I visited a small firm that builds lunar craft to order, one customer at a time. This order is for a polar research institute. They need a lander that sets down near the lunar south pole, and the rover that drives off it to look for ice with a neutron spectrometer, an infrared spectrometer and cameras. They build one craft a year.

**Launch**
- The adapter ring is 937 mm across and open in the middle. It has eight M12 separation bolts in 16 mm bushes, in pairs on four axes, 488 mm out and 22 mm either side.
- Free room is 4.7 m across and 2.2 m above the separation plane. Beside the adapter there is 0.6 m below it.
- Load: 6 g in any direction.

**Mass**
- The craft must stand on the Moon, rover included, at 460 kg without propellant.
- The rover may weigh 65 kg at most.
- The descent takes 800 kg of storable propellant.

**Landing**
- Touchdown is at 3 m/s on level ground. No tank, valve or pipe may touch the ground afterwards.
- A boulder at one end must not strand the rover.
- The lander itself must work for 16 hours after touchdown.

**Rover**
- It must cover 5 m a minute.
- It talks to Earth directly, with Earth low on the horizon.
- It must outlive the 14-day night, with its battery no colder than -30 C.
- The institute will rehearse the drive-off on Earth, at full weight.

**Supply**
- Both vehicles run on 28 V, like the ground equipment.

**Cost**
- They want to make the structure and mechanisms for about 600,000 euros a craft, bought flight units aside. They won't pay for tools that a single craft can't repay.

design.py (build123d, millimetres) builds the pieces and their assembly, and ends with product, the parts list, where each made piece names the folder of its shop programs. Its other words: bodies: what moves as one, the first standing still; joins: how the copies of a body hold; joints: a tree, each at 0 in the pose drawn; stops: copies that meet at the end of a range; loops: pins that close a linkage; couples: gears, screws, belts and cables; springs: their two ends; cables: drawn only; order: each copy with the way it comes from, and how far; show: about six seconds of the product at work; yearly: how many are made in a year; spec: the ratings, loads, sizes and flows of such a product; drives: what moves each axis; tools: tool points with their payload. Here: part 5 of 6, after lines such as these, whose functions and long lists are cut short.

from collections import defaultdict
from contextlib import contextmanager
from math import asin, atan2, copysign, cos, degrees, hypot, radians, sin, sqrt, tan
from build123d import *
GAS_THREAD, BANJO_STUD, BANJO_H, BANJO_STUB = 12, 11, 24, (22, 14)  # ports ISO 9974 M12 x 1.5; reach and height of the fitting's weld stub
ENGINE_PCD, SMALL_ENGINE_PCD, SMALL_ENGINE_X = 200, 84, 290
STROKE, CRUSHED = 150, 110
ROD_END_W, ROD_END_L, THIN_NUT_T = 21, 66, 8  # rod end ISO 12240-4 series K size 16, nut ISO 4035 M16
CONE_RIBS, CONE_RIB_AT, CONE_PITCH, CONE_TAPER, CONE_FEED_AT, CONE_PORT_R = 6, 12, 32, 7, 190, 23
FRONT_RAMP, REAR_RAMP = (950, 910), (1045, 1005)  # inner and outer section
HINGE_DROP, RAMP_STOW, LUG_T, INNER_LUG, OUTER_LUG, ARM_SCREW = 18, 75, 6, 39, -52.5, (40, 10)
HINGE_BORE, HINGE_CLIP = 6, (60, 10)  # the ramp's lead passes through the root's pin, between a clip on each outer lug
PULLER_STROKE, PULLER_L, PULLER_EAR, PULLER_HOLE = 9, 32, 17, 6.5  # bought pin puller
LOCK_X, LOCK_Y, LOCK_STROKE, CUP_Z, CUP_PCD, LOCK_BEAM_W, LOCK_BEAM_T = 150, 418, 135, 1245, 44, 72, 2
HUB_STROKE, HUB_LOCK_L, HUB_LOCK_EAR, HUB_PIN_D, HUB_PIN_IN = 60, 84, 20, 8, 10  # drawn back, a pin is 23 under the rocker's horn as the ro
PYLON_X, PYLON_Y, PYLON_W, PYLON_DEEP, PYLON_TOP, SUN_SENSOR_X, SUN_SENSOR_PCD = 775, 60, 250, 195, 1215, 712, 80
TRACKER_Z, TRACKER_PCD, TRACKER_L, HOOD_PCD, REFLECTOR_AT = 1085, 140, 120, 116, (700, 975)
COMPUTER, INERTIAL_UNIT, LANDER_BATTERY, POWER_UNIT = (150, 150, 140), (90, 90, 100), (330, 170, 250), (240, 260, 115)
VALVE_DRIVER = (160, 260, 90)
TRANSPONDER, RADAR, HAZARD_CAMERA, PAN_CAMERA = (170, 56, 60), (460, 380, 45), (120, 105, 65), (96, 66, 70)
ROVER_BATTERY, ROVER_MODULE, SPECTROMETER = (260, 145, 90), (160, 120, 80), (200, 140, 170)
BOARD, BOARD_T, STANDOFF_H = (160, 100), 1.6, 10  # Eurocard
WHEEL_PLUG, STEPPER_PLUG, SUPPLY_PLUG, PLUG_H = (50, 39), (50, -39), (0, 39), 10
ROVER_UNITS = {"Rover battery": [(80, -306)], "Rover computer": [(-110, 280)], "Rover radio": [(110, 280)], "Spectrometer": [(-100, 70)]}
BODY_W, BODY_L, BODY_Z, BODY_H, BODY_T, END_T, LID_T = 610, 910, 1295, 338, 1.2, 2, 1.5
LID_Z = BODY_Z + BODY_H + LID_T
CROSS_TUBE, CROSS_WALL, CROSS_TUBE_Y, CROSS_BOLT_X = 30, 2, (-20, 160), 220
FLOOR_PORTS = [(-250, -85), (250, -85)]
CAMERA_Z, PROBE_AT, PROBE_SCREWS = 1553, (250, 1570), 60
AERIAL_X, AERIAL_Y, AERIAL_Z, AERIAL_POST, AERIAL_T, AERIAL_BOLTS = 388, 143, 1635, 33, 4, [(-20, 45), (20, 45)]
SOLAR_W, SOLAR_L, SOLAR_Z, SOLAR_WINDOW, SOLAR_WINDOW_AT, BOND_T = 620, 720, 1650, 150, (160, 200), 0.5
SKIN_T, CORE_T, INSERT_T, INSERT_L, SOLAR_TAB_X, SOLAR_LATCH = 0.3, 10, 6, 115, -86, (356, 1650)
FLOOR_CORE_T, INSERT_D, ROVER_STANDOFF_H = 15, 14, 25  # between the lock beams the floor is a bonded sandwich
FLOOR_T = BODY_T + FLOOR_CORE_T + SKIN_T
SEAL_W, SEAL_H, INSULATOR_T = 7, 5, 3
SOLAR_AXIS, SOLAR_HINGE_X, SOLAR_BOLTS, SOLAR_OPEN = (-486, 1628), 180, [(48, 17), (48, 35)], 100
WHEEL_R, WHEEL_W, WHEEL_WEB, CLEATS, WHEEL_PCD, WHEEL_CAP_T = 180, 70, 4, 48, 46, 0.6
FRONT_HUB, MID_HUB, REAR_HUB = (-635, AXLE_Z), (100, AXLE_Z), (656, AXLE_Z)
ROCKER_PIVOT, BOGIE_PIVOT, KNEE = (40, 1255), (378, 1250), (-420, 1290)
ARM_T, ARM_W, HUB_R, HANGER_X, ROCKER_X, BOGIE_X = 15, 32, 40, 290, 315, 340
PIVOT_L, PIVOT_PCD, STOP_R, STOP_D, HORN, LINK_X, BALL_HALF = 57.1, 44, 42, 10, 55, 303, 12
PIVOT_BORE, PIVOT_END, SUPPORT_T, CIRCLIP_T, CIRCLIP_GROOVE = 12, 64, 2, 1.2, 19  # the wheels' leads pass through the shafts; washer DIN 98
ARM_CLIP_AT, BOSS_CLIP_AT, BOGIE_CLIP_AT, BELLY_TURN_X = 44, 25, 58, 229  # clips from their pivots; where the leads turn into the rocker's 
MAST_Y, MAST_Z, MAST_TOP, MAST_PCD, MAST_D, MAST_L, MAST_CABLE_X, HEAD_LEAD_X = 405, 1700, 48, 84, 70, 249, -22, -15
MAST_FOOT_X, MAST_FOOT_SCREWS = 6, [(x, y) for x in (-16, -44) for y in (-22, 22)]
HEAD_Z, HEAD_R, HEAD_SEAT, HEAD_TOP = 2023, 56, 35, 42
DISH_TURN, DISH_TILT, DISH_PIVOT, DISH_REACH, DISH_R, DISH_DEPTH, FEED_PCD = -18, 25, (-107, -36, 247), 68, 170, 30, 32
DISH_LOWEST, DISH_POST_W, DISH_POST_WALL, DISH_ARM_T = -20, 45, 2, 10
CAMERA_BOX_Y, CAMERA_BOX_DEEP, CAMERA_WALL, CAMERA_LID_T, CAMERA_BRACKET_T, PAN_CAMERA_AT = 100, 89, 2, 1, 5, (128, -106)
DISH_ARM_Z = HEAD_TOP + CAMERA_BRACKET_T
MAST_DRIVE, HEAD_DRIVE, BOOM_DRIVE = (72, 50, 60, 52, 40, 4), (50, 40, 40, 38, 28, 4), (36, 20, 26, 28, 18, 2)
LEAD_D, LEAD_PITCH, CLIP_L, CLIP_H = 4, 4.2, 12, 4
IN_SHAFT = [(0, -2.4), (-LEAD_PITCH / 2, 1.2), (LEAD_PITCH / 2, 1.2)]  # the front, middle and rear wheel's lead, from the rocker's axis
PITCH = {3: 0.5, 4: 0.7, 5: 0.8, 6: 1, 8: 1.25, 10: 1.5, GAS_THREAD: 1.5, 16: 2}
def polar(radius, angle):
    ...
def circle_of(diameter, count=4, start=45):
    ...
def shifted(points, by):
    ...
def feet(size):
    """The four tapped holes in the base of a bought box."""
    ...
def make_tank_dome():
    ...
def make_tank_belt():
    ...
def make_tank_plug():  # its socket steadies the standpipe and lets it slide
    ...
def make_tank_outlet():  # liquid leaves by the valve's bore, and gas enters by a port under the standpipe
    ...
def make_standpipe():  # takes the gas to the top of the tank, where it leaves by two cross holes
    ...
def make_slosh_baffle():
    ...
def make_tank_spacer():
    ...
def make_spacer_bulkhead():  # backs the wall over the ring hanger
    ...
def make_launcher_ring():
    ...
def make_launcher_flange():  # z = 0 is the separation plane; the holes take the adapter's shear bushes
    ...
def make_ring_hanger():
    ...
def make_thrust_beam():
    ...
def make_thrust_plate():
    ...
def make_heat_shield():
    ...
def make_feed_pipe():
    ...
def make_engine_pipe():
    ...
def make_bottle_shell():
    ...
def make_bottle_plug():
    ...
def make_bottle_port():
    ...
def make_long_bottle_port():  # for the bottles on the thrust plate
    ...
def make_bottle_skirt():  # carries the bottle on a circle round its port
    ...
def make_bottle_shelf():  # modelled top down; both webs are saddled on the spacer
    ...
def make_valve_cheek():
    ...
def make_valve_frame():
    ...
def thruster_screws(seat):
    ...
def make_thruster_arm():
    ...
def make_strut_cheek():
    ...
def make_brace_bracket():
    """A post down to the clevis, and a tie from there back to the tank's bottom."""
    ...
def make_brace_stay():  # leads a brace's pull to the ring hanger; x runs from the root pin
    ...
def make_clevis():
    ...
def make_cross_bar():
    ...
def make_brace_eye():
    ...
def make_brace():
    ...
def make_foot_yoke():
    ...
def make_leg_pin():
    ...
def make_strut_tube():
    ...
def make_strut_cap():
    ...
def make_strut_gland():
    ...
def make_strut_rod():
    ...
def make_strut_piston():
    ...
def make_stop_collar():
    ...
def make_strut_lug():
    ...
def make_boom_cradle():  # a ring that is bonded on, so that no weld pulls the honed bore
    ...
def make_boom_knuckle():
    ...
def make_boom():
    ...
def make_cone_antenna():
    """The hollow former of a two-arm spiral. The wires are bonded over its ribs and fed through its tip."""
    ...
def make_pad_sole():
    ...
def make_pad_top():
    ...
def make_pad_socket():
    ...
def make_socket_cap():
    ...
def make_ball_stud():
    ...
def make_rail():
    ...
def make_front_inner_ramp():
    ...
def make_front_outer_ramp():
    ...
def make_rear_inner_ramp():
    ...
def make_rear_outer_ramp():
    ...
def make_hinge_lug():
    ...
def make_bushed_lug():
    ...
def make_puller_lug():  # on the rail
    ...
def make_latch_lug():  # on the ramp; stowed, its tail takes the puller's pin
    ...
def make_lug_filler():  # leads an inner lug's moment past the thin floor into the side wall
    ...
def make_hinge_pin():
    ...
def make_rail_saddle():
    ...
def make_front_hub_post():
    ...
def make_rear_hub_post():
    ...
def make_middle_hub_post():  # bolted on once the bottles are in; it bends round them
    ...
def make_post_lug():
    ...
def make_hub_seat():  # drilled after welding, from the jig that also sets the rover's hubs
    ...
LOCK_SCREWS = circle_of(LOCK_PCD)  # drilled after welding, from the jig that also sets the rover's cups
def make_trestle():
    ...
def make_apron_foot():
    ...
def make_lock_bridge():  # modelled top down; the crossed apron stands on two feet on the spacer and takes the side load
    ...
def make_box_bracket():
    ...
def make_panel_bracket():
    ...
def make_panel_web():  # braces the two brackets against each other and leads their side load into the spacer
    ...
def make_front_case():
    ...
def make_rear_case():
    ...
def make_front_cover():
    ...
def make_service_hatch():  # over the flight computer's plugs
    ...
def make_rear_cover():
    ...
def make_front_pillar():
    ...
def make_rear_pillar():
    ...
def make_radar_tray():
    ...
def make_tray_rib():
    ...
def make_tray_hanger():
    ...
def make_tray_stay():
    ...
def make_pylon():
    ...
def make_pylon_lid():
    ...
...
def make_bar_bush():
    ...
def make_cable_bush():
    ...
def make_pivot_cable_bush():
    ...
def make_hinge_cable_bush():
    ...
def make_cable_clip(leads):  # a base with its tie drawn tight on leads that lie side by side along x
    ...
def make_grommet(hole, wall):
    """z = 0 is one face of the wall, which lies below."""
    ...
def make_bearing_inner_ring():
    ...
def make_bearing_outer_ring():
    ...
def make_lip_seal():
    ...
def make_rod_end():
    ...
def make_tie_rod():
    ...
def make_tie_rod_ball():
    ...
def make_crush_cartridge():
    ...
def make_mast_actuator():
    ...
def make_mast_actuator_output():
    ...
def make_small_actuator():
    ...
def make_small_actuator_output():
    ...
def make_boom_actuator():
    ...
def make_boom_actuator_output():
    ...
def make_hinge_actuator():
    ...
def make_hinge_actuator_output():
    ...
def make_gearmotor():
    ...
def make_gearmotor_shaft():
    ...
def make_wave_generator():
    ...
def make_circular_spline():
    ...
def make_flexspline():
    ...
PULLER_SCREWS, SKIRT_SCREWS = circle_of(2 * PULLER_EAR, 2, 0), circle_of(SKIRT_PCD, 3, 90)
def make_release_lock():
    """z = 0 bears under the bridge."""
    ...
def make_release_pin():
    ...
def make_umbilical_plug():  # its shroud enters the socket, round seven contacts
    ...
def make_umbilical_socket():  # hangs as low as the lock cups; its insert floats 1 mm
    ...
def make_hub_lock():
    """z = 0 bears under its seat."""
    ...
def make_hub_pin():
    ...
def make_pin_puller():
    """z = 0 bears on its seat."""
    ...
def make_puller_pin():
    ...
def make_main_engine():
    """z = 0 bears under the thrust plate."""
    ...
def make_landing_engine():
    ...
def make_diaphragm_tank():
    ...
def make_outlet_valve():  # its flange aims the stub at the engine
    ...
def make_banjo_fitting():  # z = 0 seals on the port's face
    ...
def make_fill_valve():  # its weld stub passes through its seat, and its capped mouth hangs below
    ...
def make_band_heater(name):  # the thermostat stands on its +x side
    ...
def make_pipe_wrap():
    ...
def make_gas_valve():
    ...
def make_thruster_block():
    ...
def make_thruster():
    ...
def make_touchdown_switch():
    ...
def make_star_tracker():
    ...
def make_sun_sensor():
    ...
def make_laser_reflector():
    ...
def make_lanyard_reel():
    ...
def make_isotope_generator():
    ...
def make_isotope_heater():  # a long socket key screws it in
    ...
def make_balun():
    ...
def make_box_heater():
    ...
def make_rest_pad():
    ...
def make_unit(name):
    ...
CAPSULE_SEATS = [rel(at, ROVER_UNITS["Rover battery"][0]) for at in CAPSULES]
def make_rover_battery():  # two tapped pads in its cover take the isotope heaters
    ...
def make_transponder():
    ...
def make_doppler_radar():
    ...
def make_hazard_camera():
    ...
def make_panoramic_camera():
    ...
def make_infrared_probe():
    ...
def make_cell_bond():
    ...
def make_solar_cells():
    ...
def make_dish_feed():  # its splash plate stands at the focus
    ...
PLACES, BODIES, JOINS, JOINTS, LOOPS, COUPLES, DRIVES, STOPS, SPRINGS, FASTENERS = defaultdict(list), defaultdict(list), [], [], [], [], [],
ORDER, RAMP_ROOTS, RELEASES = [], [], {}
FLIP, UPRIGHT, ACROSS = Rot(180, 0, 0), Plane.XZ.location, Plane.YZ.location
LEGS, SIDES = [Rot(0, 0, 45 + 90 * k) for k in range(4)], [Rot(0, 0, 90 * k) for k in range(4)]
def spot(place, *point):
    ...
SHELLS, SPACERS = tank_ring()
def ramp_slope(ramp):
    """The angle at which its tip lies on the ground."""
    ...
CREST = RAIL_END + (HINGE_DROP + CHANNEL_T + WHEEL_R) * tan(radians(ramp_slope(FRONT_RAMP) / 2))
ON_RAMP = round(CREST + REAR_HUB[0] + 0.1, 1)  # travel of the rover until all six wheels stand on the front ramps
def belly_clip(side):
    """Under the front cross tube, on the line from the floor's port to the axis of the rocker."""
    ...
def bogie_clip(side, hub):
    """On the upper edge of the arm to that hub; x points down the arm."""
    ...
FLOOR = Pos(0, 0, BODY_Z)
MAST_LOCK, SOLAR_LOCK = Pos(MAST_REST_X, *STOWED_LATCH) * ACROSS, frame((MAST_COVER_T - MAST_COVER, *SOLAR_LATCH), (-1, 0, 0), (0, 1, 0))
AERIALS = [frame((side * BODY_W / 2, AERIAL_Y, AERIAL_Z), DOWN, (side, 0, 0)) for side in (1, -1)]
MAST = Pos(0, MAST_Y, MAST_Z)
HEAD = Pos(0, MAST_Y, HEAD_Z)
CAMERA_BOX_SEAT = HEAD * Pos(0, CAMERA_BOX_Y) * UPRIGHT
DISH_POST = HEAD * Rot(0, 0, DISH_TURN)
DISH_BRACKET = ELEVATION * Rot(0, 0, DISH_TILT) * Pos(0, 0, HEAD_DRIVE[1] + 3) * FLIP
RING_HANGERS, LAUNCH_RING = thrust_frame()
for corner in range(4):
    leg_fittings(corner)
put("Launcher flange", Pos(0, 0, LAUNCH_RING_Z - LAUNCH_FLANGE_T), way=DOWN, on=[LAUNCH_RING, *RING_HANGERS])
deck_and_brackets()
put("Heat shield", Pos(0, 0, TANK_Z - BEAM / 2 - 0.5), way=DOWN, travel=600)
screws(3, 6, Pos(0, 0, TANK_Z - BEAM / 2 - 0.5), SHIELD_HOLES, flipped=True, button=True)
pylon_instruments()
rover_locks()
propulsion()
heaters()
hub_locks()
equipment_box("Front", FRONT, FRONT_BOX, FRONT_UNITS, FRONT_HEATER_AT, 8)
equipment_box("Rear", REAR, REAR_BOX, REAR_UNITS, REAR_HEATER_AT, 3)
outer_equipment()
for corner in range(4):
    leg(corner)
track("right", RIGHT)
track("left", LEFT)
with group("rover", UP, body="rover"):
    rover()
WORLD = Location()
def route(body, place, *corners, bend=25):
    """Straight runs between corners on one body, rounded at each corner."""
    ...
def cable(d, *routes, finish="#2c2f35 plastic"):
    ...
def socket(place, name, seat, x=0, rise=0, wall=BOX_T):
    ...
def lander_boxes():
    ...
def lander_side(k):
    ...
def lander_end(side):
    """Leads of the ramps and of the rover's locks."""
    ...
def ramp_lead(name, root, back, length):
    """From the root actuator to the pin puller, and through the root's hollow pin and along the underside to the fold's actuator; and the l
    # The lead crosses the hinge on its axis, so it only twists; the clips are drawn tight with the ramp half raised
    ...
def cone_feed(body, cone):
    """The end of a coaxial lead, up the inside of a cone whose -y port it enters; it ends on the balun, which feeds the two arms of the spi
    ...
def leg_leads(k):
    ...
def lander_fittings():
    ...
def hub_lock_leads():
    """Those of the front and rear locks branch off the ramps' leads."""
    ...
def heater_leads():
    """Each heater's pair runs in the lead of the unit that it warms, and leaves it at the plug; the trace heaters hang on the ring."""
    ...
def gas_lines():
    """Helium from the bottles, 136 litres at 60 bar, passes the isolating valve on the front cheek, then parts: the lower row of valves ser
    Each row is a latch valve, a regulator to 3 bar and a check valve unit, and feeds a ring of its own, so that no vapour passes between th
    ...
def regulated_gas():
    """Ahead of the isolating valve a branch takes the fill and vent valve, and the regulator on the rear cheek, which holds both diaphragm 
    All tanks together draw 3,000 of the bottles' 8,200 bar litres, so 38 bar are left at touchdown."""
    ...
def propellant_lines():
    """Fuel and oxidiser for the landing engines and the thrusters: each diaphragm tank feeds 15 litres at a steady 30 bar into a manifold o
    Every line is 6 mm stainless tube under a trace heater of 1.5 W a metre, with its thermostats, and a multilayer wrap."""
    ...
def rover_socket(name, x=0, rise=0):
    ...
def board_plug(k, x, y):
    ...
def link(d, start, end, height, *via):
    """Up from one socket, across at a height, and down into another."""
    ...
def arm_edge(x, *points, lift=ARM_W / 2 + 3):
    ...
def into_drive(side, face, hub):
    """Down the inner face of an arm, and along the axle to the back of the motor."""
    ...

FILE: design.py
def wheel_leads(side, name):
    """The leads cross each pivot on its axis, through the hollow shaft and between two clips, so they only twist."""
    port, rocker, bend = FLOOR_PORTS[side > 0], f"{name} rocker", 4 * LEAD_D
    inside, middle, outside = (side * (ROCKER_X + x) for x in (-CLIP_H, ARM_T / 2, ARM_T + CLIP_H))
    for k, (hub, lane) in enumerate(zip((FRONT_HUB, MID_HUB, REAR_HUB), (0, 1, -1))):
        plug, high, (y, z) = board_plug(k, side * WHEEL_PLUG[0], WHEEL_PLUG[1]), 1360 + 9 * k, shifted(IN_SHAFT, ROCKER_PIVOT)[k]
        under_port, past_clip = (spot(belly_clip(side), run, side * lane * LEAD_PITCH, CLIP_H) for run in (port[1] - CROSS_TUBE_Y[0] + 6 * (k - 1), 20))
        down_port = route("rover", WORLD, plug, (*plug[:2], high), (*under_port[:2], high), under_port, past_clip,
                          (side * (BELLY_TURN_X + lane * LEAD_PITCH), y, z), (side * (ROCKER_X - PIVOT_END + 2), y, z), bend=4.5 * LEAD_D)
        out_of_shaft = [(side * ROCKER_X, y, z), (outside, y, z)]
        if k == 0:
            cable(LEAD_D, down_port, route(rocker, WORLD, *out_of_shaft, (outside, y - ARM_CLIP_AT - 5, z), bend=3.5 * LEAD_D),
                  route(rocker, WORLD, (outside, -30, z), (outside, -70, z), (outside, -150, 1294), *arm_edge(side * (ROCKER_X + 3), (-290, 1284), (KNEE[0] - 6, KNEE[1] + 4), (-560, 1216)),
                        *into_drive(side, ROCKER_X, hub), bend=bend))
            continue
        # One over the other: up the rocker's outer face, across its upper edge and down its inner face into the bogie's shaft
        rise, (aft, level), mouth = lane * LEAD_PITCH / 2, BOGIE_PIVOT, ROCKER_X + ARM_T + PIVOT_END
        across = [(outside, y, 1298 + rise), (middle, 95, 1295 + rise), (middle, 165, 1275 + rise), (inside, 230, 1275 + rise), (inside, aft - ARM_CLIP_AT - 18, level + rise), (inside, aft, level + rise)]
        on_rocker = route(rocker, WORLD, *out_of_shaft, *across, (side * (ROCKER_X + ARM_T), aft, level + rise), bend=3.5 * LEAD_D)
        turn, (edge, *back) = side * (mouth + 1 + bend), spot(bogie_clip(side, hub), -bend - CLIP_L / 2, 0, CLIP_H)
        on_bogie = route(f"{name} bogie", WORLD, (side * mouth, aft, level + rise), (turn, aft, level + rise), (turn, *back), (edge, *back),
                         spot(bogie_clip(side, hub), 135, 0, CLIP_H), *into_drive(side, BOGIE_X, hub), bend=bend)
        cable(LEAD_D, down_port, on_rocker, on_bogie)


def mast_leads():
    x = MAST_HOLES[-1][0]
    for k, y in enumerate((-2.1, 2.1)):
        plug = board_plug(0, STEPPER_PLUG[0] * (2 * k - 1), STEPPER_PLUG[1])
        rise = route("rover", WORLD, plug, (*plug[:2], 1500 + 8 * k), (x - 3.6, MAST_Y + y, 1500 + 8 * k), (x - 3.6, MAST_Y + y, LID_Z + 20))
        if k == 0:
            cable(4, rise, route("rover", MAST, (-24, 0, 0), (MAST_FOOT_X, 0, 0)))
        else:
            cable(4, rise, route("mast", MAST, (MAST_CABLE_X, 4, MAST_TOP - 14), (MAST_CABLE_X, 4, MAST_TOP + 60), (HEAD_LEAD_X, 0, 250),
                                 (HEAD_LEAD_X, 0, HEAD_Z - MAST_Z + HEAD_SEAT - HEAD_DRIVE[1])))
    for plug, y, end in ((board_plug(2, *STEPPER_PLUG), 4.9, [(-66, MAST_Y + 5, 1656), (-66, *STOWED_LATCH), spot(MAST_LOCK, 0, 0, -PULLER_L)]),
                         (board_plug(2, -STEPPER_PLUG[0], STEPPER_PLUG[1]), -4.9, [(x + 0.6, *SOLAR_LATCH), spot(SOLAR_LOCK, 0, 0, -PULLER_L)])):
        plug = (plug[0] + 4, *plug[1:])
        cable(2, route("rover", WORLD, plug, (*plug[:2], 1492), (x + 0.6, MAST_Y + y, 1492), (x + 0.6, MAST_Y + y, 1656), *end, bend=8))

    def through_head(plug, z, angle):
        """One of three leads side by side, up the mast and through the head's hollow shaft."""
        u, v = polar(1.8, angle)
        return (route("rover", WORLD, plug, (*plug[:2], z), (x + 2.4 + u, MAST_Y + v, z), (x + 2.4 + u, MAST_Y + v, LID_Z + 20))
                + route("mast", MAST * Pos(u, v), (MAST_CABLE_X, -2.2, MAST_TOP - 14), (MAST_CABLE_X, -2.2, MAST_TOP + 60), (-4, -3, 230), (0, 0, 280), (0, 0, HEAD_Z - MAST_Z))
                + route("head", HEAD * Pos(u, v), (0, 0, HEAD_TOP), (0, 0, DISH_ARM_Z + DISH_ARM_T + 5)))

    cable(3, through_head(rover_socket("Rover computer", -20), 1545, 60),
          route("head", HEAD, (9, 14, 82), (35, 55, 85), (PAN_CAMERA_AT[0], 55, 85), (PAN_CAMERA_AT[0], 55, PAN_CAMERA_AT[1] + PAN_CAMERA[1] / 2), bend=18))
    u, v, z = DISH_PIVOT
    cable(3, through_head(board_plug(1, -STEPPER_PLUG[0], STEPPER_PLUG[1]), 1530, 300),
          route("head", DISH_POST, (-4, 14, 78), (-14, 32, 70), (u - 50, 32, 66), (u - 50, -12, 110), (u - 50, v - 20, 150), (u - 50, v - 20, z), (u - HEAD_DRIVE[0] / 2, v - 20, z), bend=20))
    cable(3, through_head(rover_socket("Rover radio", -14), 1520, 180),
          route("head", DISH_POST, (-8, 10, 74), (-20, 26, 68), (u, 26, 62), (u, 26, z), (u, v - 20, z), bend=20),
          route("dish", DISH_BRACKET, (0, 0, 0), (0, 0, -16), (31, 36, -16), (31, 36, DISH_SEAT), (31, 0, DISH_SEAT), (DISH_REACH + 1.5, 0, DISH_SEAT), bend=10))

def rover_leads():
    link(6, rover_socket("Rover battery"), rover_socket("Rover computer", 16), 1440, (25, 170, 1440))
    link(4, rover_socket("Rover computer", 8), rover_socket("Rover radio", -6), 1425)
    link(6, rover_socket("Rover computer", 20), (*UMBILICAL, BODY_Z + 10), 1432)
    link(4, rover_socket("Rover computer"), rover_socket("Spectrometer"), 1515)
    for k in range(3):
        height = 1450 + 10 * k
        link(5, rover_socket("Rover computer", -5 - 6 * k), board_plug(k, *SUPPLY_PLUG), height, (20, 170, height), (20, -30, height))
    start = rover_socket("Rover computer", 4)
    cable(4, route("rover", WORLD, start, (*start[:2], CAMERA_Z), (0, -380, CAMERA_Z), (0, -BODY_L / 2 - END_T - INSULATOR_T, CAMERA_Z)))
    start = rover_socket("Rover computer", 12)
    cable(4, route("rover", WORLD, start, (*start[:2], PROBE_AT[1]), (PROBE_AT[0], 330, PROBE_AT[1]), (PROBE_AT[0], BODY_L / 2 + END_T, PROBE_AT[1])))
    for side, place in zip((1, -1), AERIALS):
        start, x, z = rover_socket("Rover radio", 10 + 5 * side), side * (AERIAL_X - CONE_PORT_R), AERIAL_Z - 25
        cable(3, route("rover", WORLD, start, (*start[:2], 1540), (side * 240, AERIAL_Y, z), (x, AERIAL_Y, z), (x, AERIAL_Y, AERIAL_Z + 10), bend=15),
              cone_feed("rover", place * Pos(AERIAL_X - BODY_W / 2) * FLIP * Pos(0, 0, AERIAL_POST) * Rot(0, 0, -90)))
    # Side by side into the panel's actuator: the stepper's lead ends there, and the array's plus and minus go on through its shaft
    (x, z), (y, axis), arm = SOLAR_PORT, SOLAR_AXIS, SOLAR_HINGES[0] + HEAD_DRIVE[1] + INSERT_T

    def into_shaft(plug, shift, rise, end):
        return route("rover", WORLD, plug, (*plug[:2], z + rise), (x + shift, -400, z + rise), (x + shift, y - 4, z + rise), (x - 5 + shift, y + shift, axis + rise), (end, y + shift, axis + rise), bend=16)

    cable(3, into_shaft(board_plug(1, *STEPPER_PLUG), 1.6, 0, SOLAR_HINGES[0] + 15))
    for terminal, rise, pad in ((-14, 1.4, SOLAR_HINGES[0] + 85), (-8, -1.4, SOLAR_HINGES[0] + 70)):
        cable(2, into_shaft(socket(FLOOR * Pos(0, -5), "Rover computer", ROVER_UNITS["Rover computer"][0], terminal, wall=FLOOR_T), -1.4, rise, arm - 2),
              route("solar panel", WORLD, (arm, y - 1.4, axis + rise), (pad - 10, y - 1.4, axis + rise), (pad, y + 5, SOLAR_Z + 1.5), (pad, 6 - BODY_L / 2, SOLAR_Z + 1.5), bend=10))
    link(4, board_plug(2, *STEPPER_PLUG), rover_socket("Rover battery", 12), 1480)
    link(4, board_plug(2, -STEPPER_PLUG[0], STEPPER_PLUG[1]), rover_socket("Spectrometer", 12), 1512)


lander_boxes()
lander_fittings()
hub_lock_leads()
heater_leads()
gas_lines()
regulated_gas()
propellant_lines()
for corner in range(4):
    leg_leads(corner)
    lander_end(SIDES[corner]) if corner % 2 else lander_side(corner)
for ramp_root in RAMP_ROOTS:
    ramp_lead(*ramp_root)
rover_leads()
wheel_leads(1, "right")
wheel_leads(-1, "left")
mast_leads()

# ---------------------------------------------------------------- the show

WHEELS = [f"{axle} {side} wheel" for axle in ("front", "middle", "rear") for side in ("right", "left")]


def roll(distance):
    return {"rover.slide": distance, **{name: round(degrees(distance / WHEEL_R), 1) for name in WHEELS}}


def deployables(rear_ramps, booms):
    return {"rear right ramp": rear_ramps, "rear left ramp": rear_ramps, "rear right ramp fold": rear_ramps, "rear left ramp fold": rear_ramps, "boom 1": booms, "boom 2": booms}


SHOW = [
    {"move": {**deployables(60, 100), "mast": 50, **{f"stroke {n}": STROKE - CRUSHED for n in range(1, 5)}}, "seconds": 0.8},
    {"move": {**deployables(0, 0), "mast": 0, "solar lock": PULLER_STROKE, **{f"stroke {n}": 0 for n in range(1, 5)}}, "seconds": 1},
    {"move": {"solar panel": 70, "head": -90, "dish": 35, **RELEASES}, "seconds": 1},
    {"move": roll(round(CREST + MID_HUB[0] + 2)), "seconds": 1.4},
    {"move": {**roll(ON_RAMP), "rover.turn": round(ramp_slope(FRONT_RAMP), 2)}, "seconds": 1.4},
    {"move": {"head": 60, "dish": 55}, "seconds": 0.8},
]

# ---------------------------------------------------------------- the pieces

SHEET, BAR, TITANIUM, STAINLESS = "aluminium 5052-H32", "aluminium 6061-T6", "titanium grade 2", "stainless steel 304"
PALE, GREY, DARK, BLACK, AMBER, OCHRE, BARE = "#aab0bc paint", "#858d96 paint", "#454a52 paint", "#15161a paint", "#c07628 paint", "#c9a04a paint", "aluminium"

MADE = [
    (SHEET, PALE, ["Tank dome", "Tank belt", "Pad sole", "Pad top"]),
    (SHEET, GREY, ["Tank spacer", "Launcher ring", "Launcher flange", "Ring hanger", "Thrust plate", "Bottle shelf", "Valve cheek", "Valve frame", "Thruster arm", "Strut cheek", "Brace bracket",
                   "Strut lug", "Boom cradle", "Hinge lug", "Bushed lug", "Latch lug", "Puller lug", "Lug filler", "Apron foot", "Generator stay",
                   "Front hub post", "Middle hub post", "Rear hub post", "Post lug", "Hub seat", "Panel web", "Service hatch", "Tray rib",
                   "Rail saddle", "Trestle", "Brace stay", "Box bracket", "Panel bracket", "Front case", "Rear case", "Rear cover", "Radar tray", "Tray hanger",
                   "Tray stay", "Pylon", "Pylon lid", "Generator arm", "Generator shelf", "Generator plate", "Side panel"]),
    (SHEET, "#858d96 non-slip corundum grit paint", ["Rail", "Front inner ramp", "Front outer ramp", "Rear inner ramp", "Rear outer ramp"]),
    (SHEET, AMBER, ["Rover tub", "Front wall", "Rear wall", "Rover lid", "Lock beam", "Mast beam", "Aerial bracket", "Mast yoke", "Mast cover", "Mast cap", "Camera bracket",
                    "Camera lid", "Dish arm", "Dish bracket", "Mast rest", "Mast lug", "Heater hatch"]),
    (SHEET, DARK, ["Lock bridge"]),
    (SHEET, "#a3a3a0 paint", ["Wheel cap"]),
    (SHEET, "#ccd4e2 paint", ["Dish", "Solar substrate", "Solar bracket", "Solar arm", "Solar tab"]),
    (SHEET, BARE, ["Slosh baffle", "Spacer bulkhead", "Floor skin"]),
    (BAR, PALE, ["Tank plug", "Tank outlet", "Brace", "Strut tube", "Strut cap", "Hinge barrel"]),
    (BAR, GREY, ["Thrust beam", "Clevis", "Cross bar", "Brace eye", "Foot yoke", "Boom knuckle", "Boom", "Front cover", "Rocker", "Bogie",
                 "Pivot housing", "Averaging bar"]),
    (BAR, "#8e8e8b paint", ["Wheel"]),
    (BAR, DARK, ["Pad socket", "Socket cap", "Drive base", "Drive housing", "Hub spacer"]),
    (BAR, BLACK, ["Tracker hood"]),
    (BAR, AMBER, ["Aerial post", "Mast foot", "Mast collar", "Mast tube", "Mast head", "Camera housing", "Dish post"]),
    (BAR, BARE, ["Standpipe", "Front pillar", "Rear pillar", "Stop collar", "Crush sleeve", "Rocker hanger", "Cross tube"]),
    ("aluminium 7075-T6", "aluminium", ["Strut rod", "Lock cup"]),
    ("phosphor bronze", "bronze", ["Strut gland", "Strut piston"]),
    (TITANIUM, "titanium", ["Heat shield", "Bottle plug", "Bottle port", "Long bottle port", "Bottle skirt", "Ball stud", "Pivot shaft", "Bar post", "Wheel shaft"]),
    (STAINLESS, "stainless steel", ["Feed pipe", "Engine pipe", "Leg pin", "Hinge pin", "Solar pin", "Pivot washer", "Preload washer", "Bearing spacer"]),
    ("PA12", OCHRE, ["Cone antenna"]),
    ("PET", "#c07628 plastic", [f"{name} blanket" for name in ("Side", "Front", "Rear", "Lid", "Front belly", "Middle belly", "Rear belly", "Panel", "Hatch")]),
    ("FR4", "green", ["Driver board"]),
]


def threads(points, size, start, end, male=False):
    return [{"male": male, "d": size, "pitch": PITCH[size], "from": [x, y, start], "to": [x, y, end]} for x, y in points]


def bought(what, finish, grams, holes=(), material="aluminium"):
    return {"bought": what, "finish": finish, "material": material, "grams": grams, **({"threads": holes} if holes else {})}


def bought_box(what, size, finish, grams):
    return bought(what, finish, grams, threads(feet(size), 4, 0, 9))


def bought_actuator(name, what, size, finish, grams):
    _, length, rear, _, circle, count = size
    return {name: bought(what, finish, 0.75 * grams, threads(circle_of(rear, count, 180 / count), 4, 0, 9)),
            name + " output": bought(what, finish, 0.25 * grams, threads(circle_of(circle, count, 180 / count), 4, length, length - 9))}


STEPPER = "hollow-shaft geared stepper actuator 28 V, {} N m, with 100:1 strain wave gear, potentiometer and detent brake"
HINGE_ACTUATOR = "spring hinge actuator with damper, release latch and potentiometer"
RAMP_ACTUATOR = HINGE_ACTUATOR + ", wound to 8 to 30 N m"
GEARMOTOR = "brushless motor 28 V 20 W, geared 5:1, with Hall encoder and detent brake"
STRAIN_WAVE = "strain wave gear set size 14, 100:1"
RELEASE = "shape-memory hold-down and release actuator 28 V, 5 kN, with ball-lock pin and adjustable seat on a spring-withdrawn post, and position switch"
RETRACTOR = f"retracting umbilical plug, 7 contacts of 13 A, on a spring actuator with shape-memory release 28 V 1 A, {LOCK_STROKE} mm stroke and position switch"
HUB_LOCK = f"spring-withdrawn launch lock actuator with shape-memory release 28 V 1 A, {HUB_PIN_D} mm pin, {HUB_STROKE} mm stroke, 200 N pull, 1 kN side load"
HEATER = "28 V {} W with thermostat and thermal cut-out, under a multilayer wrap"
PULLER = f"shape-memory linear actuator (pin puller) 28 V 1 A, 6 mm pin, {PULLER_STROKE} mm stroke, 100 N pull, 2 kN side load"
TIE_ROD = "tie rod with two spherical rod ends, 6 mm bore"
STEEL = "stainless steel"

BOUGHT = {
    **{name: {"bought": size} for name, size in FASTENERS.items()},
    **{f"Lock nut M{size}": {"bought": f"ISO10511 M{size}"} for size in (4, 5, 6)},
    "Thin nut M16": {"bought": "ISO4035 M16"},
    **{f"Clinch nut M{size}": {"bought": f"CLINCH M{size}"} for size in (4, 6)},
    **{f"E-clip {size}": {"bought": f"DIN6799 {size}"} for size in (8, 12)},
    **{name: bought(f"cable grommet {name.split()[1]}", "black rubber", 2, material="silicone") for name in PLACES if name.startswith("Grommet")},
    "Cable bush": bought("flanged cable bush 7 x 10 x 12", "black rubber", 1, material="silicone"),
    "Pivot cable bush": bought(f"flanged cable bush 10 x {PIVOT_BORE} x 12", "black rubber", 1, material="silicone"),
    "Hinge cable bush": bought(f"flanged cable bush 4.5 x {HINGE_BORE} x 8", "black rubber", 0.2, material="silicone"),
    **{f"Cable clip {leads}x{LEAD_D}": bought(f"cable clip for {leads} x {LEAD_D} mm: anodised base for bonding, with ETFE tie", BARE, 0.5 + 0.3 * leads) for leads in (1, 2, 3)},
    "Support washer": bought(f"support washer DIN 988 20 x 28 x {SUPPORT_T}", STEEL, 4.7, material=STEEL),
    "Circlip": bought(f"circlip DIN 471 20 x {CIRCLIP_T}", STEEL, 1.3, material="stainless spring steel 301"),
    "Standoff": {"bought": f"STANDOFF M3x{STANDOFF_H}"},
    "Long standoff": {"bought": f"STANDOFF M3x{ROVER_STANDOFF_H}"},
    **{f"Floor insert M{size}": bought(f"potted through insert for sandwich panels, {INSERT_D} x {FLOOR_CORE_T}, for M{size}", BARE, 4) for size in (4, 6)},
    "Insulating washer": bought(f"glass-epoxy insulating washer 4.3 x 9 x {INSULATOR_T}", "green", 0.3, material="FR4"),
    "Stop pin": bought(f"hardened dowel pin ISO 8734 {STOP_D} x 40", STEEL, 24, material=STEEL),
    "Bearing inner ring": {"bought": "BEARING 6805"},
    "Bearing outer ring": {"bought": "BEARING 6805"},
    "Lip seal": bought("lip seal 28 x 37 x 4", "black rubber", 3, material="rubber FKM"),
    "Leg bush": bought("PTFE-lined plain bush 16 x 18 x 15", "bronze", 6, material="bronze"),
    "Flanged leg bush": bought("PTFE-lined flanged bush 16 x 18 x 9.5", "bronze", 6, material="bronze"),
    "Hinge bush": bought("PTFE-lined flanged bush 10 x 12 x 7", "bronze", 3, material="bronze"),
    "Pivot bush": bought("PTFE-lined flanged bush 20 x 23 x 16", "bronze", 17, material="bronze"),
    "Bar bush": bought("PTFE-lined plain bush 12 x 14 x 10", "bronze", 3, material="bronze"),
    "Rod end": bought("spherical rod end ISO 12240-4 K 16, male M16, PTFE-lined", STEEL, 225, threads([(0, 0)], 16, ROD_END_L - 40, ROD_END_L, True), STEEL),
    "Tie rod": bought(TIE_ROD, STEEL, 40, material=STEEL),
    "Tie rod ball": bought(TIE_ROD, STEEL, 12, material=STEEL),
    "Crush cartridge": bought("aluminium honeycomb crush cartridge 43 mm, 8 kN", BARE, 110),
    **bought_actuator("Mast actuator", STEPPER.format(24), MAST_DRIVE, AMBER, 800),
    **bought_actuator("Small actuator", STEPPER.format(7), HEAD_DRIVE, PALE, 340),
    **bought_actuator("Boom actuator", HINGE_ACTUATOR + ", 3 N m", BOOM_DRIVE, GREY, 90),
    "Hinge actuator": bought(RAMP_ACTUATOR, DARK, 230, threads([ARM_SCREW], 5, INNER_LUG, INNER_LUG - 10), STEEL),
    "Hinge actuator output": bought(RAMP_ACTUATOR, DARK, 110, threads([ARM_SCREW], 5, INNER_LUG, INNER_LUG - 10), STEEL),
    "Gearmotor": bought(GEARMOTOR, STEEL, 130, material=STEEL),
    "Gearmotor shaft": bought(GEARMOTOR, STEEL, 15, material=STEEL),
    "Wave generator": bought(STRAIN_WAVE, STEEL, 35, material=STEEL),
    "Circular spline": bought(STRAIN_WAVE, STEEL, 42, material=STEEL),
    "Flexspline": bought(STRAIN_WAVE, STEEL, 18, material=STEEL),
    "Release lock": bought(RELEASE, GREY, 700, threads(LOCK_SCREWS, 4, 0, -9)),
    "Release pin": bought(RELEASE, STEEL, 250, material=STEEL),
    "Umbilical retractor": bought(RETRACTOR, GREY, 450, threads(LOCK_SCREWS, 4, 0, -9)),
    "Umbilical plug": bought(RETRACTOR, BARE, 140),
    "Umbilical socket": bought("flanged umbilical socket with floating insert, 7 contacts of 13 A and dust shutter", BARE, 70, threads(circle_of(CUP_PCD), 4, BODY_Z - CUP_Z, BODY_Z - CUP_Z - 6)),
    "Hub lock": bought(HUB_LOCK, GREY, 170),
    "Hub pin": bought(HUB_LOCK, STEEL, 85, material=STEEL),
    "Pin puller": bought(PULLER, STEEL, 60, material="titanium"),
    "Puller pin": bought(PULLER, STEEL, 15, material=STEEL),
    "Main engine": bought("pump-fed braking engine 4.7 kN with valves 28 V", DARK, 36000, threads(circle_of(ENGINE_PCD, 4, 0), 8, 0, -16), STEEL),
    "Landing engine": bought("soft-landing engine 0.6 kN with valves 28 V", DARK, 3000, threads(circle_of(SMALL_ENGINE_PCD), 6, 0, -12), STEEL),
    "Diaphragm tank": bought("diaphragm propellant tank 24 L, 30 bar, with metal diaphragm, gas inlet, fill valve, latch valve 28 V and black multilayer blanket", DARK, 4500, threads(SKIRT_SCREWS, 6, 0, 12), "titanium"),
    "Outlet valve": bought("flanged tank outlet valve 28 V, with screen, fill port and captive PTFE face seal", STEEL, 150, material=STEEL),
    "Gas valve": bought("helium valve and regulator unit 28 V", PALE, 1100, material=STEEL),
    "Check valve": bought("helium check valve unit: two check valves in series, pyrotechnic isolating valve 28 V, relief disc and vent port", PALE, 900, material=STEEL),
    "Fill valve": bought("helium fill and vent valve, 100 bar, with sealing cap and 6 mm weld stub", STEEL, 110, material=STEEL),
    "Banjo fitting": bought("banjo fitting ISO 9974 M12 x 1.5 with metal sealing edge and 6 mm weld stub, 250 bar", STEEL, 45, threads([(0, 0)], GAS_THREAD, 0, -BANJO_STUD, True), STEEL),
    "Pipe wrap": bought("wound heater tape " + HEATER.format(2), BARE, 70, material="silicone"),
    **{name: bought("band heater " + HEATER.format(watts), DARK, grams, material="silicone")
       for name, watts, grams in (("Valve heater", 1, 10), ("Thruster heater", 3, 18), ("Block heater", 5, 15), ("Engine heater", 5, 25), ("Pump heater", 15, 50), ("Tank heater", 6, 30))},
    "Thruster block": bought("attitude thruster block, three nozzles, 28 V", DARK, 1800, threads(thruster_screws((0, 0)), 5, 0, 12), STEEL),
    "Thruster": bought("attitude thruster 50 N, 28 V", DARK, 700, threads(thruster_screws((0, 0)), 5, 0, 12), STEEL),
    "Touchdown switch": bought("inertia touchdown switch 2 g, doubled contacts", GREY, 220, threads(circle_of(BOOM_DRIVE[2], 2, 90), 4, 0, 9)),
    "Star tracker": bought("star tracker 28 V", BLACK, 3500, threads(circle_of(TRACKER_PCD), 5, 0, 12) + threads(circle_of(HOOD_PCD), 4, TRACKER_L, TRACKER_L - 9)),
    "Sun sensor": bought("sun sensor 28 V", BLACK, 700, threads(circle_of(SUN_SENSOR_PCD), 4, 0, 9)),
    "Laser reflector": bought("laser retroreflector array", PALE, 150, threads([(0, 0)], 6, 0, 12)),
    "Isotope generator": bought("radioisotope generator 6 W", PALE, 7000),
    "Isotope heater": bought("radioisotope heater capsule 8.5 W", STEEL, 185, threads([(0, 0)], 5, 0, -7, True), STEEL),
    "Box heater": bought("foil heater 28 V 15 W with thermostat and thermal cut-out", DARK, 25),
    "Flight computer": bought_box("flight computer 28 V", COMPUTER, DARK, 4000),
    "Inertial unit": bought_box("inertial measuring unit 28 V", INERTIAL_UNIT, BLACK, 1500),
    "Lander battery": bought_box("lithium-ion battery 28 V 80 Ah with protection and thermistor", LANDER_BATTERY, DARK, 22000),
    "Power unit": bought_box("power control unit 28 V with fuses, safing plug and arming relay", POWER_UNIT, DARK, 9000),
    "Valve drive unit": bought_box("valve drive unit 28 V, 48 switched outputs of 2 A and 16 analogue inputs", VALVE_DRIVER, DARK, 4500),
    "Transponder": bought_box("S-band transponder 28 V, 2.1 GHz up and 2.3 GHz down, with two aerial ports", TRANSPONDER, "#22263a paint", 1200),
    "Doppler radar": bought_box("Doppler radar and altimeter 28 V", RADAR, GREY, 8000),
    "Rover battery": bought("lithium-ion battery 28 V 20 Ah with protection, thermistor and heater", DARK, 4400,
                            threads(feet(ROVER_BATTERY), 4, 0, 9) + threads(CAPSULE_SEATS, 5, ROVER_BATTERY[2], ROVER_BATTERY[2] - 9)),
    "Rover computer": bought_box("rover computer 28 V with charge regulator, fuses, tilt sensor and motor cut-off relay", ROVER_MODULE, DARK, 1400),
    "Rover radio": bought_box("X-band and S-band radio 28 V", ROVER_MODULE, DARK, 1400),
    "Spectrometer": bought_box("neutron and gamma spectrometer 28 V", SPECTROMETER, GREY, 3500),
    "Hazard camera": bought_box("stereo hazard camera 28 V", HAZARD_CAMERA, "#1d2428 paint", 600),
    "Panoramic camera": bought_box("stereo panoramic camera 28 V", PAN_CAMERA, BLACK, 450),
    "Infrared probe": bought("infrared spectrometer 28 V", AMBER, 1200, threads(PROBE_HOLES, 4, 0, 9)),
    "Solar cells": bought("gallium arsenide cell laminate 34 V 120 W", "#33479a plastic", 450, material="glass"),
    "Solar core": bought("aluminium honeycomb core 10 mm, 32 kg/m3, cut to size, with film adhesive", BARE, 230),
    "Floor core": bought(f"aluminium honeycomb core {FLOOR_CORE_T} mm, 32 kg/m3, cut to size, with film adhesive", BARE, 360),
    "Panel seal": bought(f"aramid felt seal {SEAL_W} x {SEAL_H}, faced with metallised film", "#c07628 plastic", 14, material="felt"),
    "Window seal": bought(f"aramid felt pad {SEAL_H} mm, faced with metallised film", "#c07628 plastic", 8, material="felt"),
    "Balun": bought("coaxial balun 1.5 to 3 GHz, 50 to 150 ohms", "brass", 3, material="brass"),
    "Radiator mirror": bought("silvered quartz mirror tiles 40 x 40 x 0.2 on an elastic adhesive sheet", BARE, 160, material="glass"),
    "Rest pad": bought("silicone bumper 12 x 5", "black rubber", 1, material="silicone"),
    "Cell bond": bought("elastic silicone bonding film 0.5 mm", "white rubber", 150, material="silicone"),
    "Lanyard reel": bought("spring-return lanyard reel, 1.8 m of 2 mm line", GREY, 130, threads([(0, 0)], 5, 0, 12)),
    "Dish feed": bought("X-band splash-plate feed", GREY, 110, threads(circle_of(FEED_PCD), 4, 0, 8)),
}


def copies(name, piece):
    return [place * piece for place in PLACES[name]]


if __name__ == "__main__":
    assembly = Compound(children=[
        *copies("Tank dome", make_tank_dome()),  # Tank dome
        *copies("Tank belt", make_tank_belt()),  # Tank belt
        *copies("Slosh baffle", make_slosh_baffle()),  # Slosh baffle
        *copies("Tank outlet", make_tank_outlet()),  # Tank outlet
        *copies("Standpipe", make_standpipe()),  # Standpipe
        *copies("Tank plug", make_tank_plug()),  # Tank plug
        *copies("Tank spacer", make_tank_spacer()),  # Tank spacer
        *copies("Spacer bulkhead", make_spacer_bulkhead()),  # Spacer bulkhead
        *copies("Thrust beam", make_thrust_beam()),  # Thrust beam
        *copies("Thrust plate", make_thrust_plate()),  # Thrust plate
        *copies("Ring hanger", make_ring_hanger()),  # Ring hanger
        *copies("Launcher ring", make_launcher_ring()),  # Launcher ring
        *copies("Strut cheek", make_strut_cheek()),  # Strut cheek
        *copies("Thruster arm", make_thruster_arm()),  # Thruster arm
        *copies("Brace bracket", make_brace_bracket()),  # Brace bracket
        *copies("Clevis", make_clevis()),  # Clevis
        *copies("Brace stay", make_brace_stay()),  # Brace stay
        *copies("Cross bar", make_cross_bar()),  # Cross bar
        *copies("Launcher flange", make_launcher_flange()),  # Launcher flange
        *copies("Rail saddle", make_rail_saddle()),  # Rail saddle
        *copies("Trestle", make_trestle()),  # Trestle
        *copies("Apron foot", make_apron_foot()),  # Apron foot
        *copies("Post lug", make_post_lug()),  # Post lug
        *copies("Lock bridge", make_lock_bridge()),  # Lock bridge
        *copies("Bottle shelf", make_bottle_shelf()),  # Bottle shelf
        *copies("Pylon", make_pylon()),  # Pylon
        *copies("Pylon lid", make_pylon_lid()),  # Pylon lid
        *copies("Box bracket", make_box_bracket()),  # Box bracket
        *copies("Panel bracket", make_panel_bracket()),  # Panel bracket
        *copies("Panel web", make_panel_web()),  # Panel web
        *copies("Generator arm", make_generator_arm()),  # Generator arm
        *copies("Generator stay", make_generator_stay()),  # Generator stay
        *copies("Generator shelf", make_generator_shelf()),  # Generator shelf
        *copies("Generator plate", make_generator_plate()),  # Generator plate
        *copies("Valve cheek", make_valve_cheek()),  # Valve cheek
        *copies("Valve frame", make_valve_frame()),  # Valve frame
        *copies("Heat shield", make_heat_shield()),  # Heat shield
        *copies("Tracker hood", make_tracker_hood()),  # Tracker hood
        *copies("Inner bottle shell", make_bottle_shell()),  # Inner bottle shell
        *copies("Bottle port", make_bottle_port()),  # Bottle port
        *copies("Long bottle port", make_long_bottle_port()),  # Long bottle port
        *copies("Bottle skirt", make_bottle_skirt()),  # Bottle skirt
        *copies("Bottle plug", make_bottle_plug()),  # Bottle plug
        *copies("Engine pipe", make_engine_pipe()),  # Engine pipe
        *copies("Feed pipe", make_feed_pipe()),  # Feed pipe
        *copies("Outer bottle shell", make_bottle_shell()),  # Outer bottle shell
        *copies("Front hub post", make_front_hub_post()),  # Front hub post
        *copies("Rear hub post", make_rear_hub_post()),  # Rear hub post
        *copies("Middle hub post", make_middle_hub_post()),  # Middle hub post
        *copies("Hub seat", make_hub_seat()),  # Hub seat
        *copies("Front case", make_front_case()),  # Front case
        *copies("Driver board", make_driver_board()),  # Driver board
        *copies("Tray hanger", make_tray_hanger()),  # Tray hanger
        *copies("Radar tray", make_radar_tray()),  # Radar tray
        *copies("Tray rib", make_tray_rib()),  # Tray rib
        *copies("Tray stay", make_tray_stay()),  # Tray stay
        *copies("Front pillar", make_front_pillar()),  # Front pillar
        *copies("Front cover", make_front_cover()),  # Front cover
        *copies("Service hatch", make_service_hatch()),  # Service hatch
        *copies("Rear case", make_rear_case()),  # Rear case
        *copies("Rear pillar", make_rear_pillar()),  # Rear pillar
        *copies("Rear cover", make_rear_cover()),  # Rear cover
        *copies("Side panel", make_side_panel()),  # Side panel
        *copies("Strut tube", make_strut_tube()),  # Strut tube
        *copies("Strut cap", make_strut_cap()),  # Strut cap
        *copies("Strut lug", make_strut_lug()),  # Strut lug
        *copies("Boom cradle", make_boom_cradle()),  # Boom cradle
        *copies("Strut rod", make_strut_rod()),  # Strut rod
        *copies("Strut piston", make_strut_piston()),  # Strut piston
        *copies("Strut gland", make_strut_gland()),  # Strut gland
        *copies("Stop collar", make_stop_collar()),  # Stop collar
        *copies("Boom knuckle", make_boom_knuckle()),  # Boom knuckle
        *copies("Boom", make_boom()),  # Boom
        *copies("Cone antenna", make_cone_antenna()),  # Cone antenna
        *copies("Leg pin", make_leg_pin()),  # Leg pin
        *copies("Foot yoke", make_foot_yoke()),  # Foot yoke
        *copies("Brace", make_brace()),  # Brace
        *copies("Brace eye", make_brace_eye()),  # Brace eye
        *copies("Pad sole", make_pad_sole()),  # Pad sole
        *copies("Pad socket", make_pad_socket()),  # Pad socket
        *copies("Pad top", make_pad_top()),  # Pad top
        *copies("Ball stud", make_ball_stud()),  # Ball stud
        *copies("Socket cap", make_socket_cap()),  # Socket cap
        *copies("Rail", make_rail()),  # Rail
        *copies("Hinge lug", make_hinge_lug()),  # Hinge lug
        *copies("Lug filler", make_lug_filler()),  # Lug filler
        *copies("Puller lug", make_puller_lug()),  # Puller lug
        *copies("Front inner ramp", make_front_inner_ramp()),  # Front inner ramp
        *copies("Latch lug", make_latch_lug()),  # Latch lug
        *copies("Bushed lug", make_bushed_lug()),  # Bushed lug
        *copies("Hinge pin", make_hinge_pin()),  # Hinge pin
        *copies("Front outer ramp", make_front_outer_ramp()),  # Front outer ramp
        *copies("Rear inner ramp", make_rear_inner_ramp()),  # Rear inner ramp
        *copies("Rear outer ramp", make_rear_outer_ramp()),  # Rear outer ramp
        *copies("Rover tub", make_rover_tub()),  # Rover tub
        *copies("Lock beam", make_lock_beam()),  # Lock beam
        *copies("Floor skin", make_floor_skin()),  # Floor skin
        *copies("Front wall", make_front_wall()),  # Front wall
        *copies("Rear wall", make_rear_wall()),  # Rear wall
        *copies("Front blanket", make_front_blanket()),  # Front blanket
        *copies("Rear blanket", make_rear_blanket()),  # Rear blanket
        *copies("Mast rest", make_mast_rest()),  # Mast rest
        *copies("Side blanket", make_side_blanket()),  # Side blanket
        *copies("Front belly blanket", make_front_belly_blanket()),  # Front belly blanket
        *copies("Middle belly blanket", make_middle_belly_blanket()),  # Middle belly blanket
        *copies("Rear belly blanket", make_rear_belly_blanket()),  # Rear belly blanket
        *copies("Lock cup", make_lock_cup()),  # Lock cup
        *copies("Aerial bracket", make_aerial_bracket()),  # Aerial bracket
        *copies("Aerial post", make_aerial_post()),  # Aerial post
        *copies("Solar bracket", make_solar_bracket()),  # Solar bracket
        *copies("Hinge barrel", make_hinge_barrel()),  # Hinge barrel
        *copies("Rocker hanger", make_rocker_hanger()),  # Rocker hanger
        *copies("Cross tube", make_cross_tube()),  # Cross tube
        *copies("Pivot housing", make_pivot_housing()),  # Pivot housing
        *copies("Crush sleeve", make_crush_sleeve()),  # Crush sleeve
        *copies("Rocker", make_rocker()),  # Rocker
        *copies("Pivot shaft", make_pivot_shaft()),  # Pivot shaft
        *copies("Hub spacer", make_hub_spacer()),  # Hub spacer
        *copies("Drive base", make_drive_base()),  # Drive base
        *copies("Drive housing", make_drive_housing()),  # Drive housing
        *copies("Bearing spacer", make_bearing_spacer()),  # Bearing spacer
        *copies("Wheel shaft", make_wheel_shaft()),  # Wheel shaft
        *copies("Preload washer", make_preload_washer()),  # Preload washer
        *copies("Wheel", make_wheel()),  # Wheel
        *copies("Wheel cap", make_wheel_cap()),  # Wheel cap
        *copies("Bogie", make_bogie()),  # Bogie
        *copies("Pivot washer", make_pivot_washer()),  # Pivot washer
        *copies("Bar post", make_bar_post()),  # Bar post
        *copies("Averaging bar", make_averaging_bar()),  # Averaging bar
        *copies("Rover lid", make_rover_lid()),  # Rover lid
        *copies("Mast beam", make_mast_beam()),  # Mast beam
        *copies("Mast cover", make_mast_cover()),  # Mast cover
        *copies("Lid blanket", make_lid_blanket()),  # Lid blanket
        *copies("Mast foot", make_mast_foot()),  # Mast foot
        *copies("Mast collar", make_mast_collar()),  # Mast collar
        *copies("Mast tube", make_mast_tube()),  # Mast tube
        *copies("Mast lug", make_mast_lug()),  # Mast lug
        *copies("Mast cap", make_mast_cap()),  # Mast cap
        *copies("Mast yoke", make_mast_yoke()),  # Mast yoke
        *copies("Mast head", make_mast_head()),  # Mast head
        *copies("Camera housing", make_camera_housing()),  # Camera housing

        *copies("Camera bracket", make_camera_bracket()),  # Camera bracket
        *copies("Camera lid", make_camera_lid()),  # Camera lid
        *copies("Dish arm", make_dish_arm()),  # Dish arm
        *copies("Dish post", make_dish_post()),  # Dish post
        *copies("Dish bracket", make_dish_bracket()),  # Dish bracket
        *copies("Dish", make_dish()),  # Dish
        *copies("Heater hatch", make_heater_hatch()),  # Heater hatch
        *copies("Hatch blanket", make_hatch_blanket()),  # Hatch blanket
        *copies("Panel blanket", make_panel_blanket()),  # Panel blanket
        *copies("Solar substrate", make_solar_substrate()),  # Solar substrate
        *copies("Solar arm", make_solar_arm()),  # Solar arm
        *copies("Solar tab", make_solar_tab()),  # Solar tab
        *copies("Solar pin", make_solar_pin()),  # Solar pin
        *copies("Clinch nut M6", make_clinch_nut(6)),  # Clinch nut M6
        *copies("Button screw M3x6, thread lock", make_button_screw(3, 6)),  # Button screw M3x6, thread lock
        *copies("Star tracker", make_star_tracker()),  # Star tracker
        *copies("Cap screw M4x12, thread lock", make_cap_screw(4, 12)),  # Cap screw M4x12, thread lock
        *copies("Cap screw M5x12, thread lock", make_cap_screw(5, 12)),  # Cap screw M5x12, thread lock
        *copies("Sun sensor", make_sun_sensor()),  # Sun sensor
        *copies("Cap screw M4x10, thread lock", make_cap_screw(4, 10)),  # Cap screw M4x10, thread lock
        *copies("Laser reflector", make_laser_reflector()),  # Laser reflector
        *copies("Cap screw M6x12, thread lock", make_cap_screw(6, 12)),  # Cap screw M6x12, thread lock
        *copies("Release lock", make_release_lock()),  # Release lock
        *copies("Release pin", make_release_pin()),  # Release pin
        *copies("Umbilical retractor", make_release_lock()),  # Umbilical retractor
        *copies("Umbilical plug", make_umbilical_plug()),  # Umbilical plug
        *copies("Hub lock", make_hub_lock()),  # Hub lock
        *copies("Hub pin", make_hub_pin()),  # Hub pin
        *copies("Main engine", make_main_engine()),  # Main engine
        *copies("Cap screw M8x30, thread lock", make_cap_screw(8, 30)),  # Cap screw M8x30, thread lock
        *copies("Landing engine", make_landing_engine()),  # Landing engine
        *copies("Cap screw M6x25, thread lock", make_cap_screw(6, 25)),  # Cap screw M6x25, thread lock
        *copies("Cap screw M6x16, thread lock", make_cap_screw(6, 16)),  # Cap screw M6x16, thread lock
        *copies("Diaphragm tank", make_diaphragm_tank()),  # Diaphragm tank
        *copies("Outlet valve", make_outlet_valve()),  # Outlet valve
        *copies("Cap screw M5x16, thread lock", make_cap_screw(5, 16)),  # Cap screw M5x16, thread lock
        *copies("Thruster block", make_thruster_block()),  # Thruster block
        *copies("Thruster", make_thruster()),  # Thruster
        *copies("Gas valve", make_gas_valve()),  # Gas valve
        *copies("Check valve", make_gas_valve()),  # Check valve
        *copies("Fill valve", make_fill_valve()),  # Fill valve
        *copies("Banjo fitting", make_banjo_fitting()),  # Banjo fitting
        *copies("Cap screw M4x8, thread lock", make_cap_screw(4, 8)),  # Cap screw M4x8, thread lock
        *copies("Pipe wrap", make_pipe_wrap()),  # Pipe wrap
        *copies("Valve heater", make_band_heater("Valve heater")),  # Valve heater
        *copies("Thruster heater", make_band_heater("Thruster heater")),  # Thruster heater
        *copies("Block heater", make_band_heater("Block heater")),  # Block heater
        *copies("Engine heater", make_band_heater("Engine heater")),  # Engine heater
        *copies("Pump heater", make_band_heater("Pump heater")),  # Pump heater
        *copies("Tank heater", make_band_heater("Tank heater")),  # Tank heater
        *copies("Grommet 30x3", make_grommet(30, 3)),  # Grommet 30x3
        *copies("Lanyard reel", make_lanyard_reel()),  # Lanyard reel
        *copies("Standoff", make_standoff(STANDOFF_H)),  # Standoff
        *copies("Long standoff", make_standoff(ROVER_STANDOFF_H)),  # Long standoff
        *copies("Cap screw M3x8, thread lock", make_cap_screw(3, 8)),  # Cap screw M3x8, thread lock
        *copies("Lock nut M5", make_lock_nut(5)),  # Lock nut M5
        *copies("Doppler radar", make_doppler_radar()),  # Doppler radar
        *copies("Box heater", make_box_heater()),  # Box heater
        *copies("Flight computer", make_unit("Flight computer")),  # Flight computer
        *copies("Inertial unit", make_unit("Inertial unit")),  # Inertial unit
        *copies("Lander battery", make_unit("Lander battery")),  # Lander battery
        *copies("Isotope generator", make_isotope_generator()),  # Isotope generator
        *copies("Transponder", make_transponder()),  # Transponder
        *copies("Power unit", make_unit("Power unit")),  # Power unit
        *copies("Valve drive unit", make_unit("Valve drive unit")),  # Valve drive unit
        *copies("Rod end", make_rod_end()),  # Rod end
        *copies("Thin nut M16", make_thin_nut()),  # Thin nut M16
        *copies("Crush cartridge", make_crush_cartridge()),  # Crush cartridge
        *copies("Cap screw M10x30, thread lock", make_cap_screw(10, 30)),  # Cap screw M10x30, thread lock
        *copies("Button screw M4x8, thread lock", make_button_screw(4, 8)),  # Button screw M4x8, thread lock
        *copies("Touchdown switch", make_touchdown_switch()),  # Touchdown switch
        *copies("Boom actuator", make_boom_actuator()),  # Boom actuator
        *copies("Boom actuator output", make_boom_actuator_output()),  # Boom actuator output
        *copies("Cap screw M4x25, thread lock", make_cap_screw(4, 25)),  # Cap screw M4x25, thread lock
        *copies("E-clip 12", make_e_clip(12)),  # E-clip 12
        *copies("Flanged leg bush", make_flanged_leg_bush()),  # Flanged leg bush
        *copies("Leg bush", make_leg_bush()),  # Leg bush
        *copies("Cap screw M5x30, thread lock", make_cap_screw(5, 30)),  # Cap screw M5x30, thread lock
        *copies("Cap screw M10x25, thread lock", make_cap_screw(10, 25)),  # Cap screw M10x25, thread lock
        *copies("Hinge bush", make_hinge_bush()),  # Hinge bush
        *copies("Hinge actuator", make_hinge_actuator()),  # Hinge actuator
        *copies("Hinge actuator output", make_hinge_actuator_output()),  # Hinge actuator output
        *copies("E-clip 8", make_e_clip(8)),  # E-clip 8
        *copies("Pin puller", make_pin_puller()),  # Pin puller
        *copies("Puller pin", make_puller_pin()),  # Puller pin
        *copies("Button screw M5x12, thread lock", make_button_screw(5, 12)),  # Button screw M5x12, thread lock
        *copies("Clinch nut M4", make_clinch_nut(4)),  # Clinch nut M4
        *copies("Floor core", make_floor_core()),  # Floor core
        *copies("Floor insert M4", make_floor_insert(4)),  # Floor insert M4
        *copies("Floor insert M6", make_floor_insert(6)),  # Floor insert M6
        *copies("Insulating washer", make_insulating_washer()),  # Insulating washer
        *copies("Umbilical socket", make_umbilical_socket()),  # Umbilical socket
        *copies("Balun", make_balun()),  # Balun
        *copies("Grommet 26x16.5", make_grommet(26, 16.5)),  # Grommet 26x16.5
        *copies("Grommet 8x5.2", make_grommet(8, 5.2)),  # Grommet 8x5.2
        *copies("Grommet 10x2", make_grommet(10, 2)),  # Grommet 10x2
        *copies("Hazard camera", make_hazard_camera()),  # Hazard camera
        *copies("Infrared probe", make_infrared_probe()),  # Infrared probe
        *copies("Grommet 10x4", make_grommet(10, 4)),  # Grommet 10x4
        *copies("Lock nut M4", make_lock_nut(4)),  # Lock nut M4
        *copies("Small actuator", make_small_actuator()),  # Small actuator
        *copies("Small actuator output", make_small_actuator_output()),  # Small actuator output
        *copies("Cable bush", make_cable_bush()),  # Cable bush
        *copies("Pivot cable bush", make_pivot_cable_bush()),  # Pivot cable bush
        *copies("Hinge cable bush", make_hinge_cable_bush()),  # Hinge cable bush
        *copies("Cable clip 1x4", make_cable_clip(1)),  # Cable clip 1x4
        *copies("Cable clip 2x4", make_cable_clip(2)),  # Cable clip 2x4
        *copies("Cable clip 3x4", make_cable_clip(3)),  # Cable clip 3x4
        *copies("Support washer", make_support_washer()),  # Support washer
        *copies("Circlip", make_circlip()),  # Circlip
        *copies("Rover battery", make_rover_battery()),  # Rover battery
        *copies("Rover computer", make_unit("Rover computer")),  # Rover computer
        *copies("Rover radio", make_unit("Rover radio")),  # Rover radio
        *copies("Spectrometer", make_unit("Spectrometer")),  # Spectrometer
        *copies("Pivot bush", make_pivot_bush()),  # Pivot bush
        *copies("Stop pin", make_stop_pin()),  # Stop pin
        *copies("Cap screw M6x55, thread lock", make_cap_screw(6, 55)),  # Cap screw M6x55, thread lock
        *copies("Cap screw M6x120, thread lock", make_cap_screw(6, 120)),  # Cap screw M6x120, thread lock
        *copies("Cap screw M4x30, thread lock", make_cap_screw(4, 30)),  # Cap screw M4x30, thread lock
        *copies("Lock nut M6", make_lock_nut(6)),  # Lock nut M6
        *copies("Cap screw M5x20, thread lock", make_cap_screw(5, 20)),  # Cap screw M5x20, thread lock
        *copies("Gearmotor", make_gearmotor()),  # Gearmotor
        *copies("Gearmotor shaft", make_gearmotor_shaft()),  # Gearmotor shaft
        *copies("Wave generator", make_wave_generator()),  # Wave generator
        *copies("Circular spline", make_circular_spline()),  # Circular spline
        *copies("Cap screw M3x16, thread lock", make_cap_screw(3, 16)),  # Cap screw M3x16, thread lock
        *copies("Bearing outer ring", make_bearing_outer_ring()),  # Bearing outer ring
        *copies("Bearing inner ring", make_bearing_inner_ring()),  # Bearing inner ring
        *copies("Lip seal", make_lip_seal()),  # Lip seal
        *copies("Flexspline", make_flexspline()),  # Flexspline
        *copies("Cap screw M4x16, thread lock", make_cap_screw(4, 16)),  # Cap screw M4x16, thread lock
        *copies("Cap screw M4x90, thread lock", make_cap_screw(4, 90)),  # Cap screw M4x90, thread lock
        *copies("Cap screw M4x60, thread lock", make_cap_screw(4, 60)),  # Cap screw M4x60, thread lock
        *copies("Bar bush", make_bar_bush()),  # Bar bush
        *copies("Tie rod", make_tie_rod()),  # Tie rod
        *copies("Tie rod ball", make_tie_rod_ball()),  # Tie rod ball
        *copies("Cap screw M6x35, thread lock", make_cap_screw(6, 35)),  # Cap screw M6x35, thread lock
        *copies("Radiator mirror", make_radiator_mirror()),  # Radiator mirror
        *copies("Panel seal", make_panel_seal()),  # Panel seal
        *copies("Window seal", make_window_seal()),  # Window seal
        *copies("Rest pad", make_rest_pad()),  # Rest pad
        *copies("Button screw M4x12, thread lock", make_button_screw(4, 12)),  # Button screw M4x12, thread lock
        *copies("Mast actuator", make_mast_actuator()),  # Mast actuator
        *copies("Mast actuator output", make_mast_actuator_output()),  # Mast actuator output
        *copies("Grommet 16x4", make_grommet(16, 4)),  # Grommet 16x4
        *copies("Panoramic camera", make_panoramic_camera()),  # Panoramic camera
        *copies("Cap screw M4x20, thread lock", make_cap_screw(4, 20)),  # Cap screw M4x20, thread lock
        *copies("Dish feed", make_dish_feed()),  # Dish feed
        *copies("Grommet 16x13.5", make_grommet(16, 13.5)),  # Grommet 16x13.5
        *copies("Button screw M4x6, thread lock", make_button_screw(4, 6)),  # Button screw M4x6, thread lock
        *copies("Isotope heater", make_isotope_heater()),  # Isotope heater
        *copies("Solar core", make_solar_core()),  # Solar core
        *copies("Cell bond", make_cell_bond()),  # Cell bond
        *copies("Solar cells", make_solar_cells()),  # Solar cells
    ])

product = {
    "name": "Lunar lander with rover",
    "yearly": 1,
    "pieces": {
        **{name: {"folder": name.lower().replace(" ", "_"), "material": material, "finish": finish} for material, finish, names in MADE for name in names},
        "Inner bottle shell": {"folder": "bottle_shell", "material": TITANIUM, "finish": "#4c6058 paint"},
        "Outer bottle shell": {"folder": "bottle_shell", "material": TITANIUM, "finish": "#a39ca4 paint"},
        **BOUGHT,
    },
    "bodies": dict(BODIES),
    "joins": JOINS,
    "joints": JOINTS,
    "loops": LOOPS,
    "stops": STOPS,
    "couples": COUPLES,
    "springs": SPRINGS,
    "drives": DRIVES,
    "tools": [{"on": "Panoramic camera-1", "at": spot(CAMERA_BOX_SEAT, *PAN_CAMERA_AT, CAMERA_WALL + PAN_CAMERA[2]), "payload_kg": 0.5}],
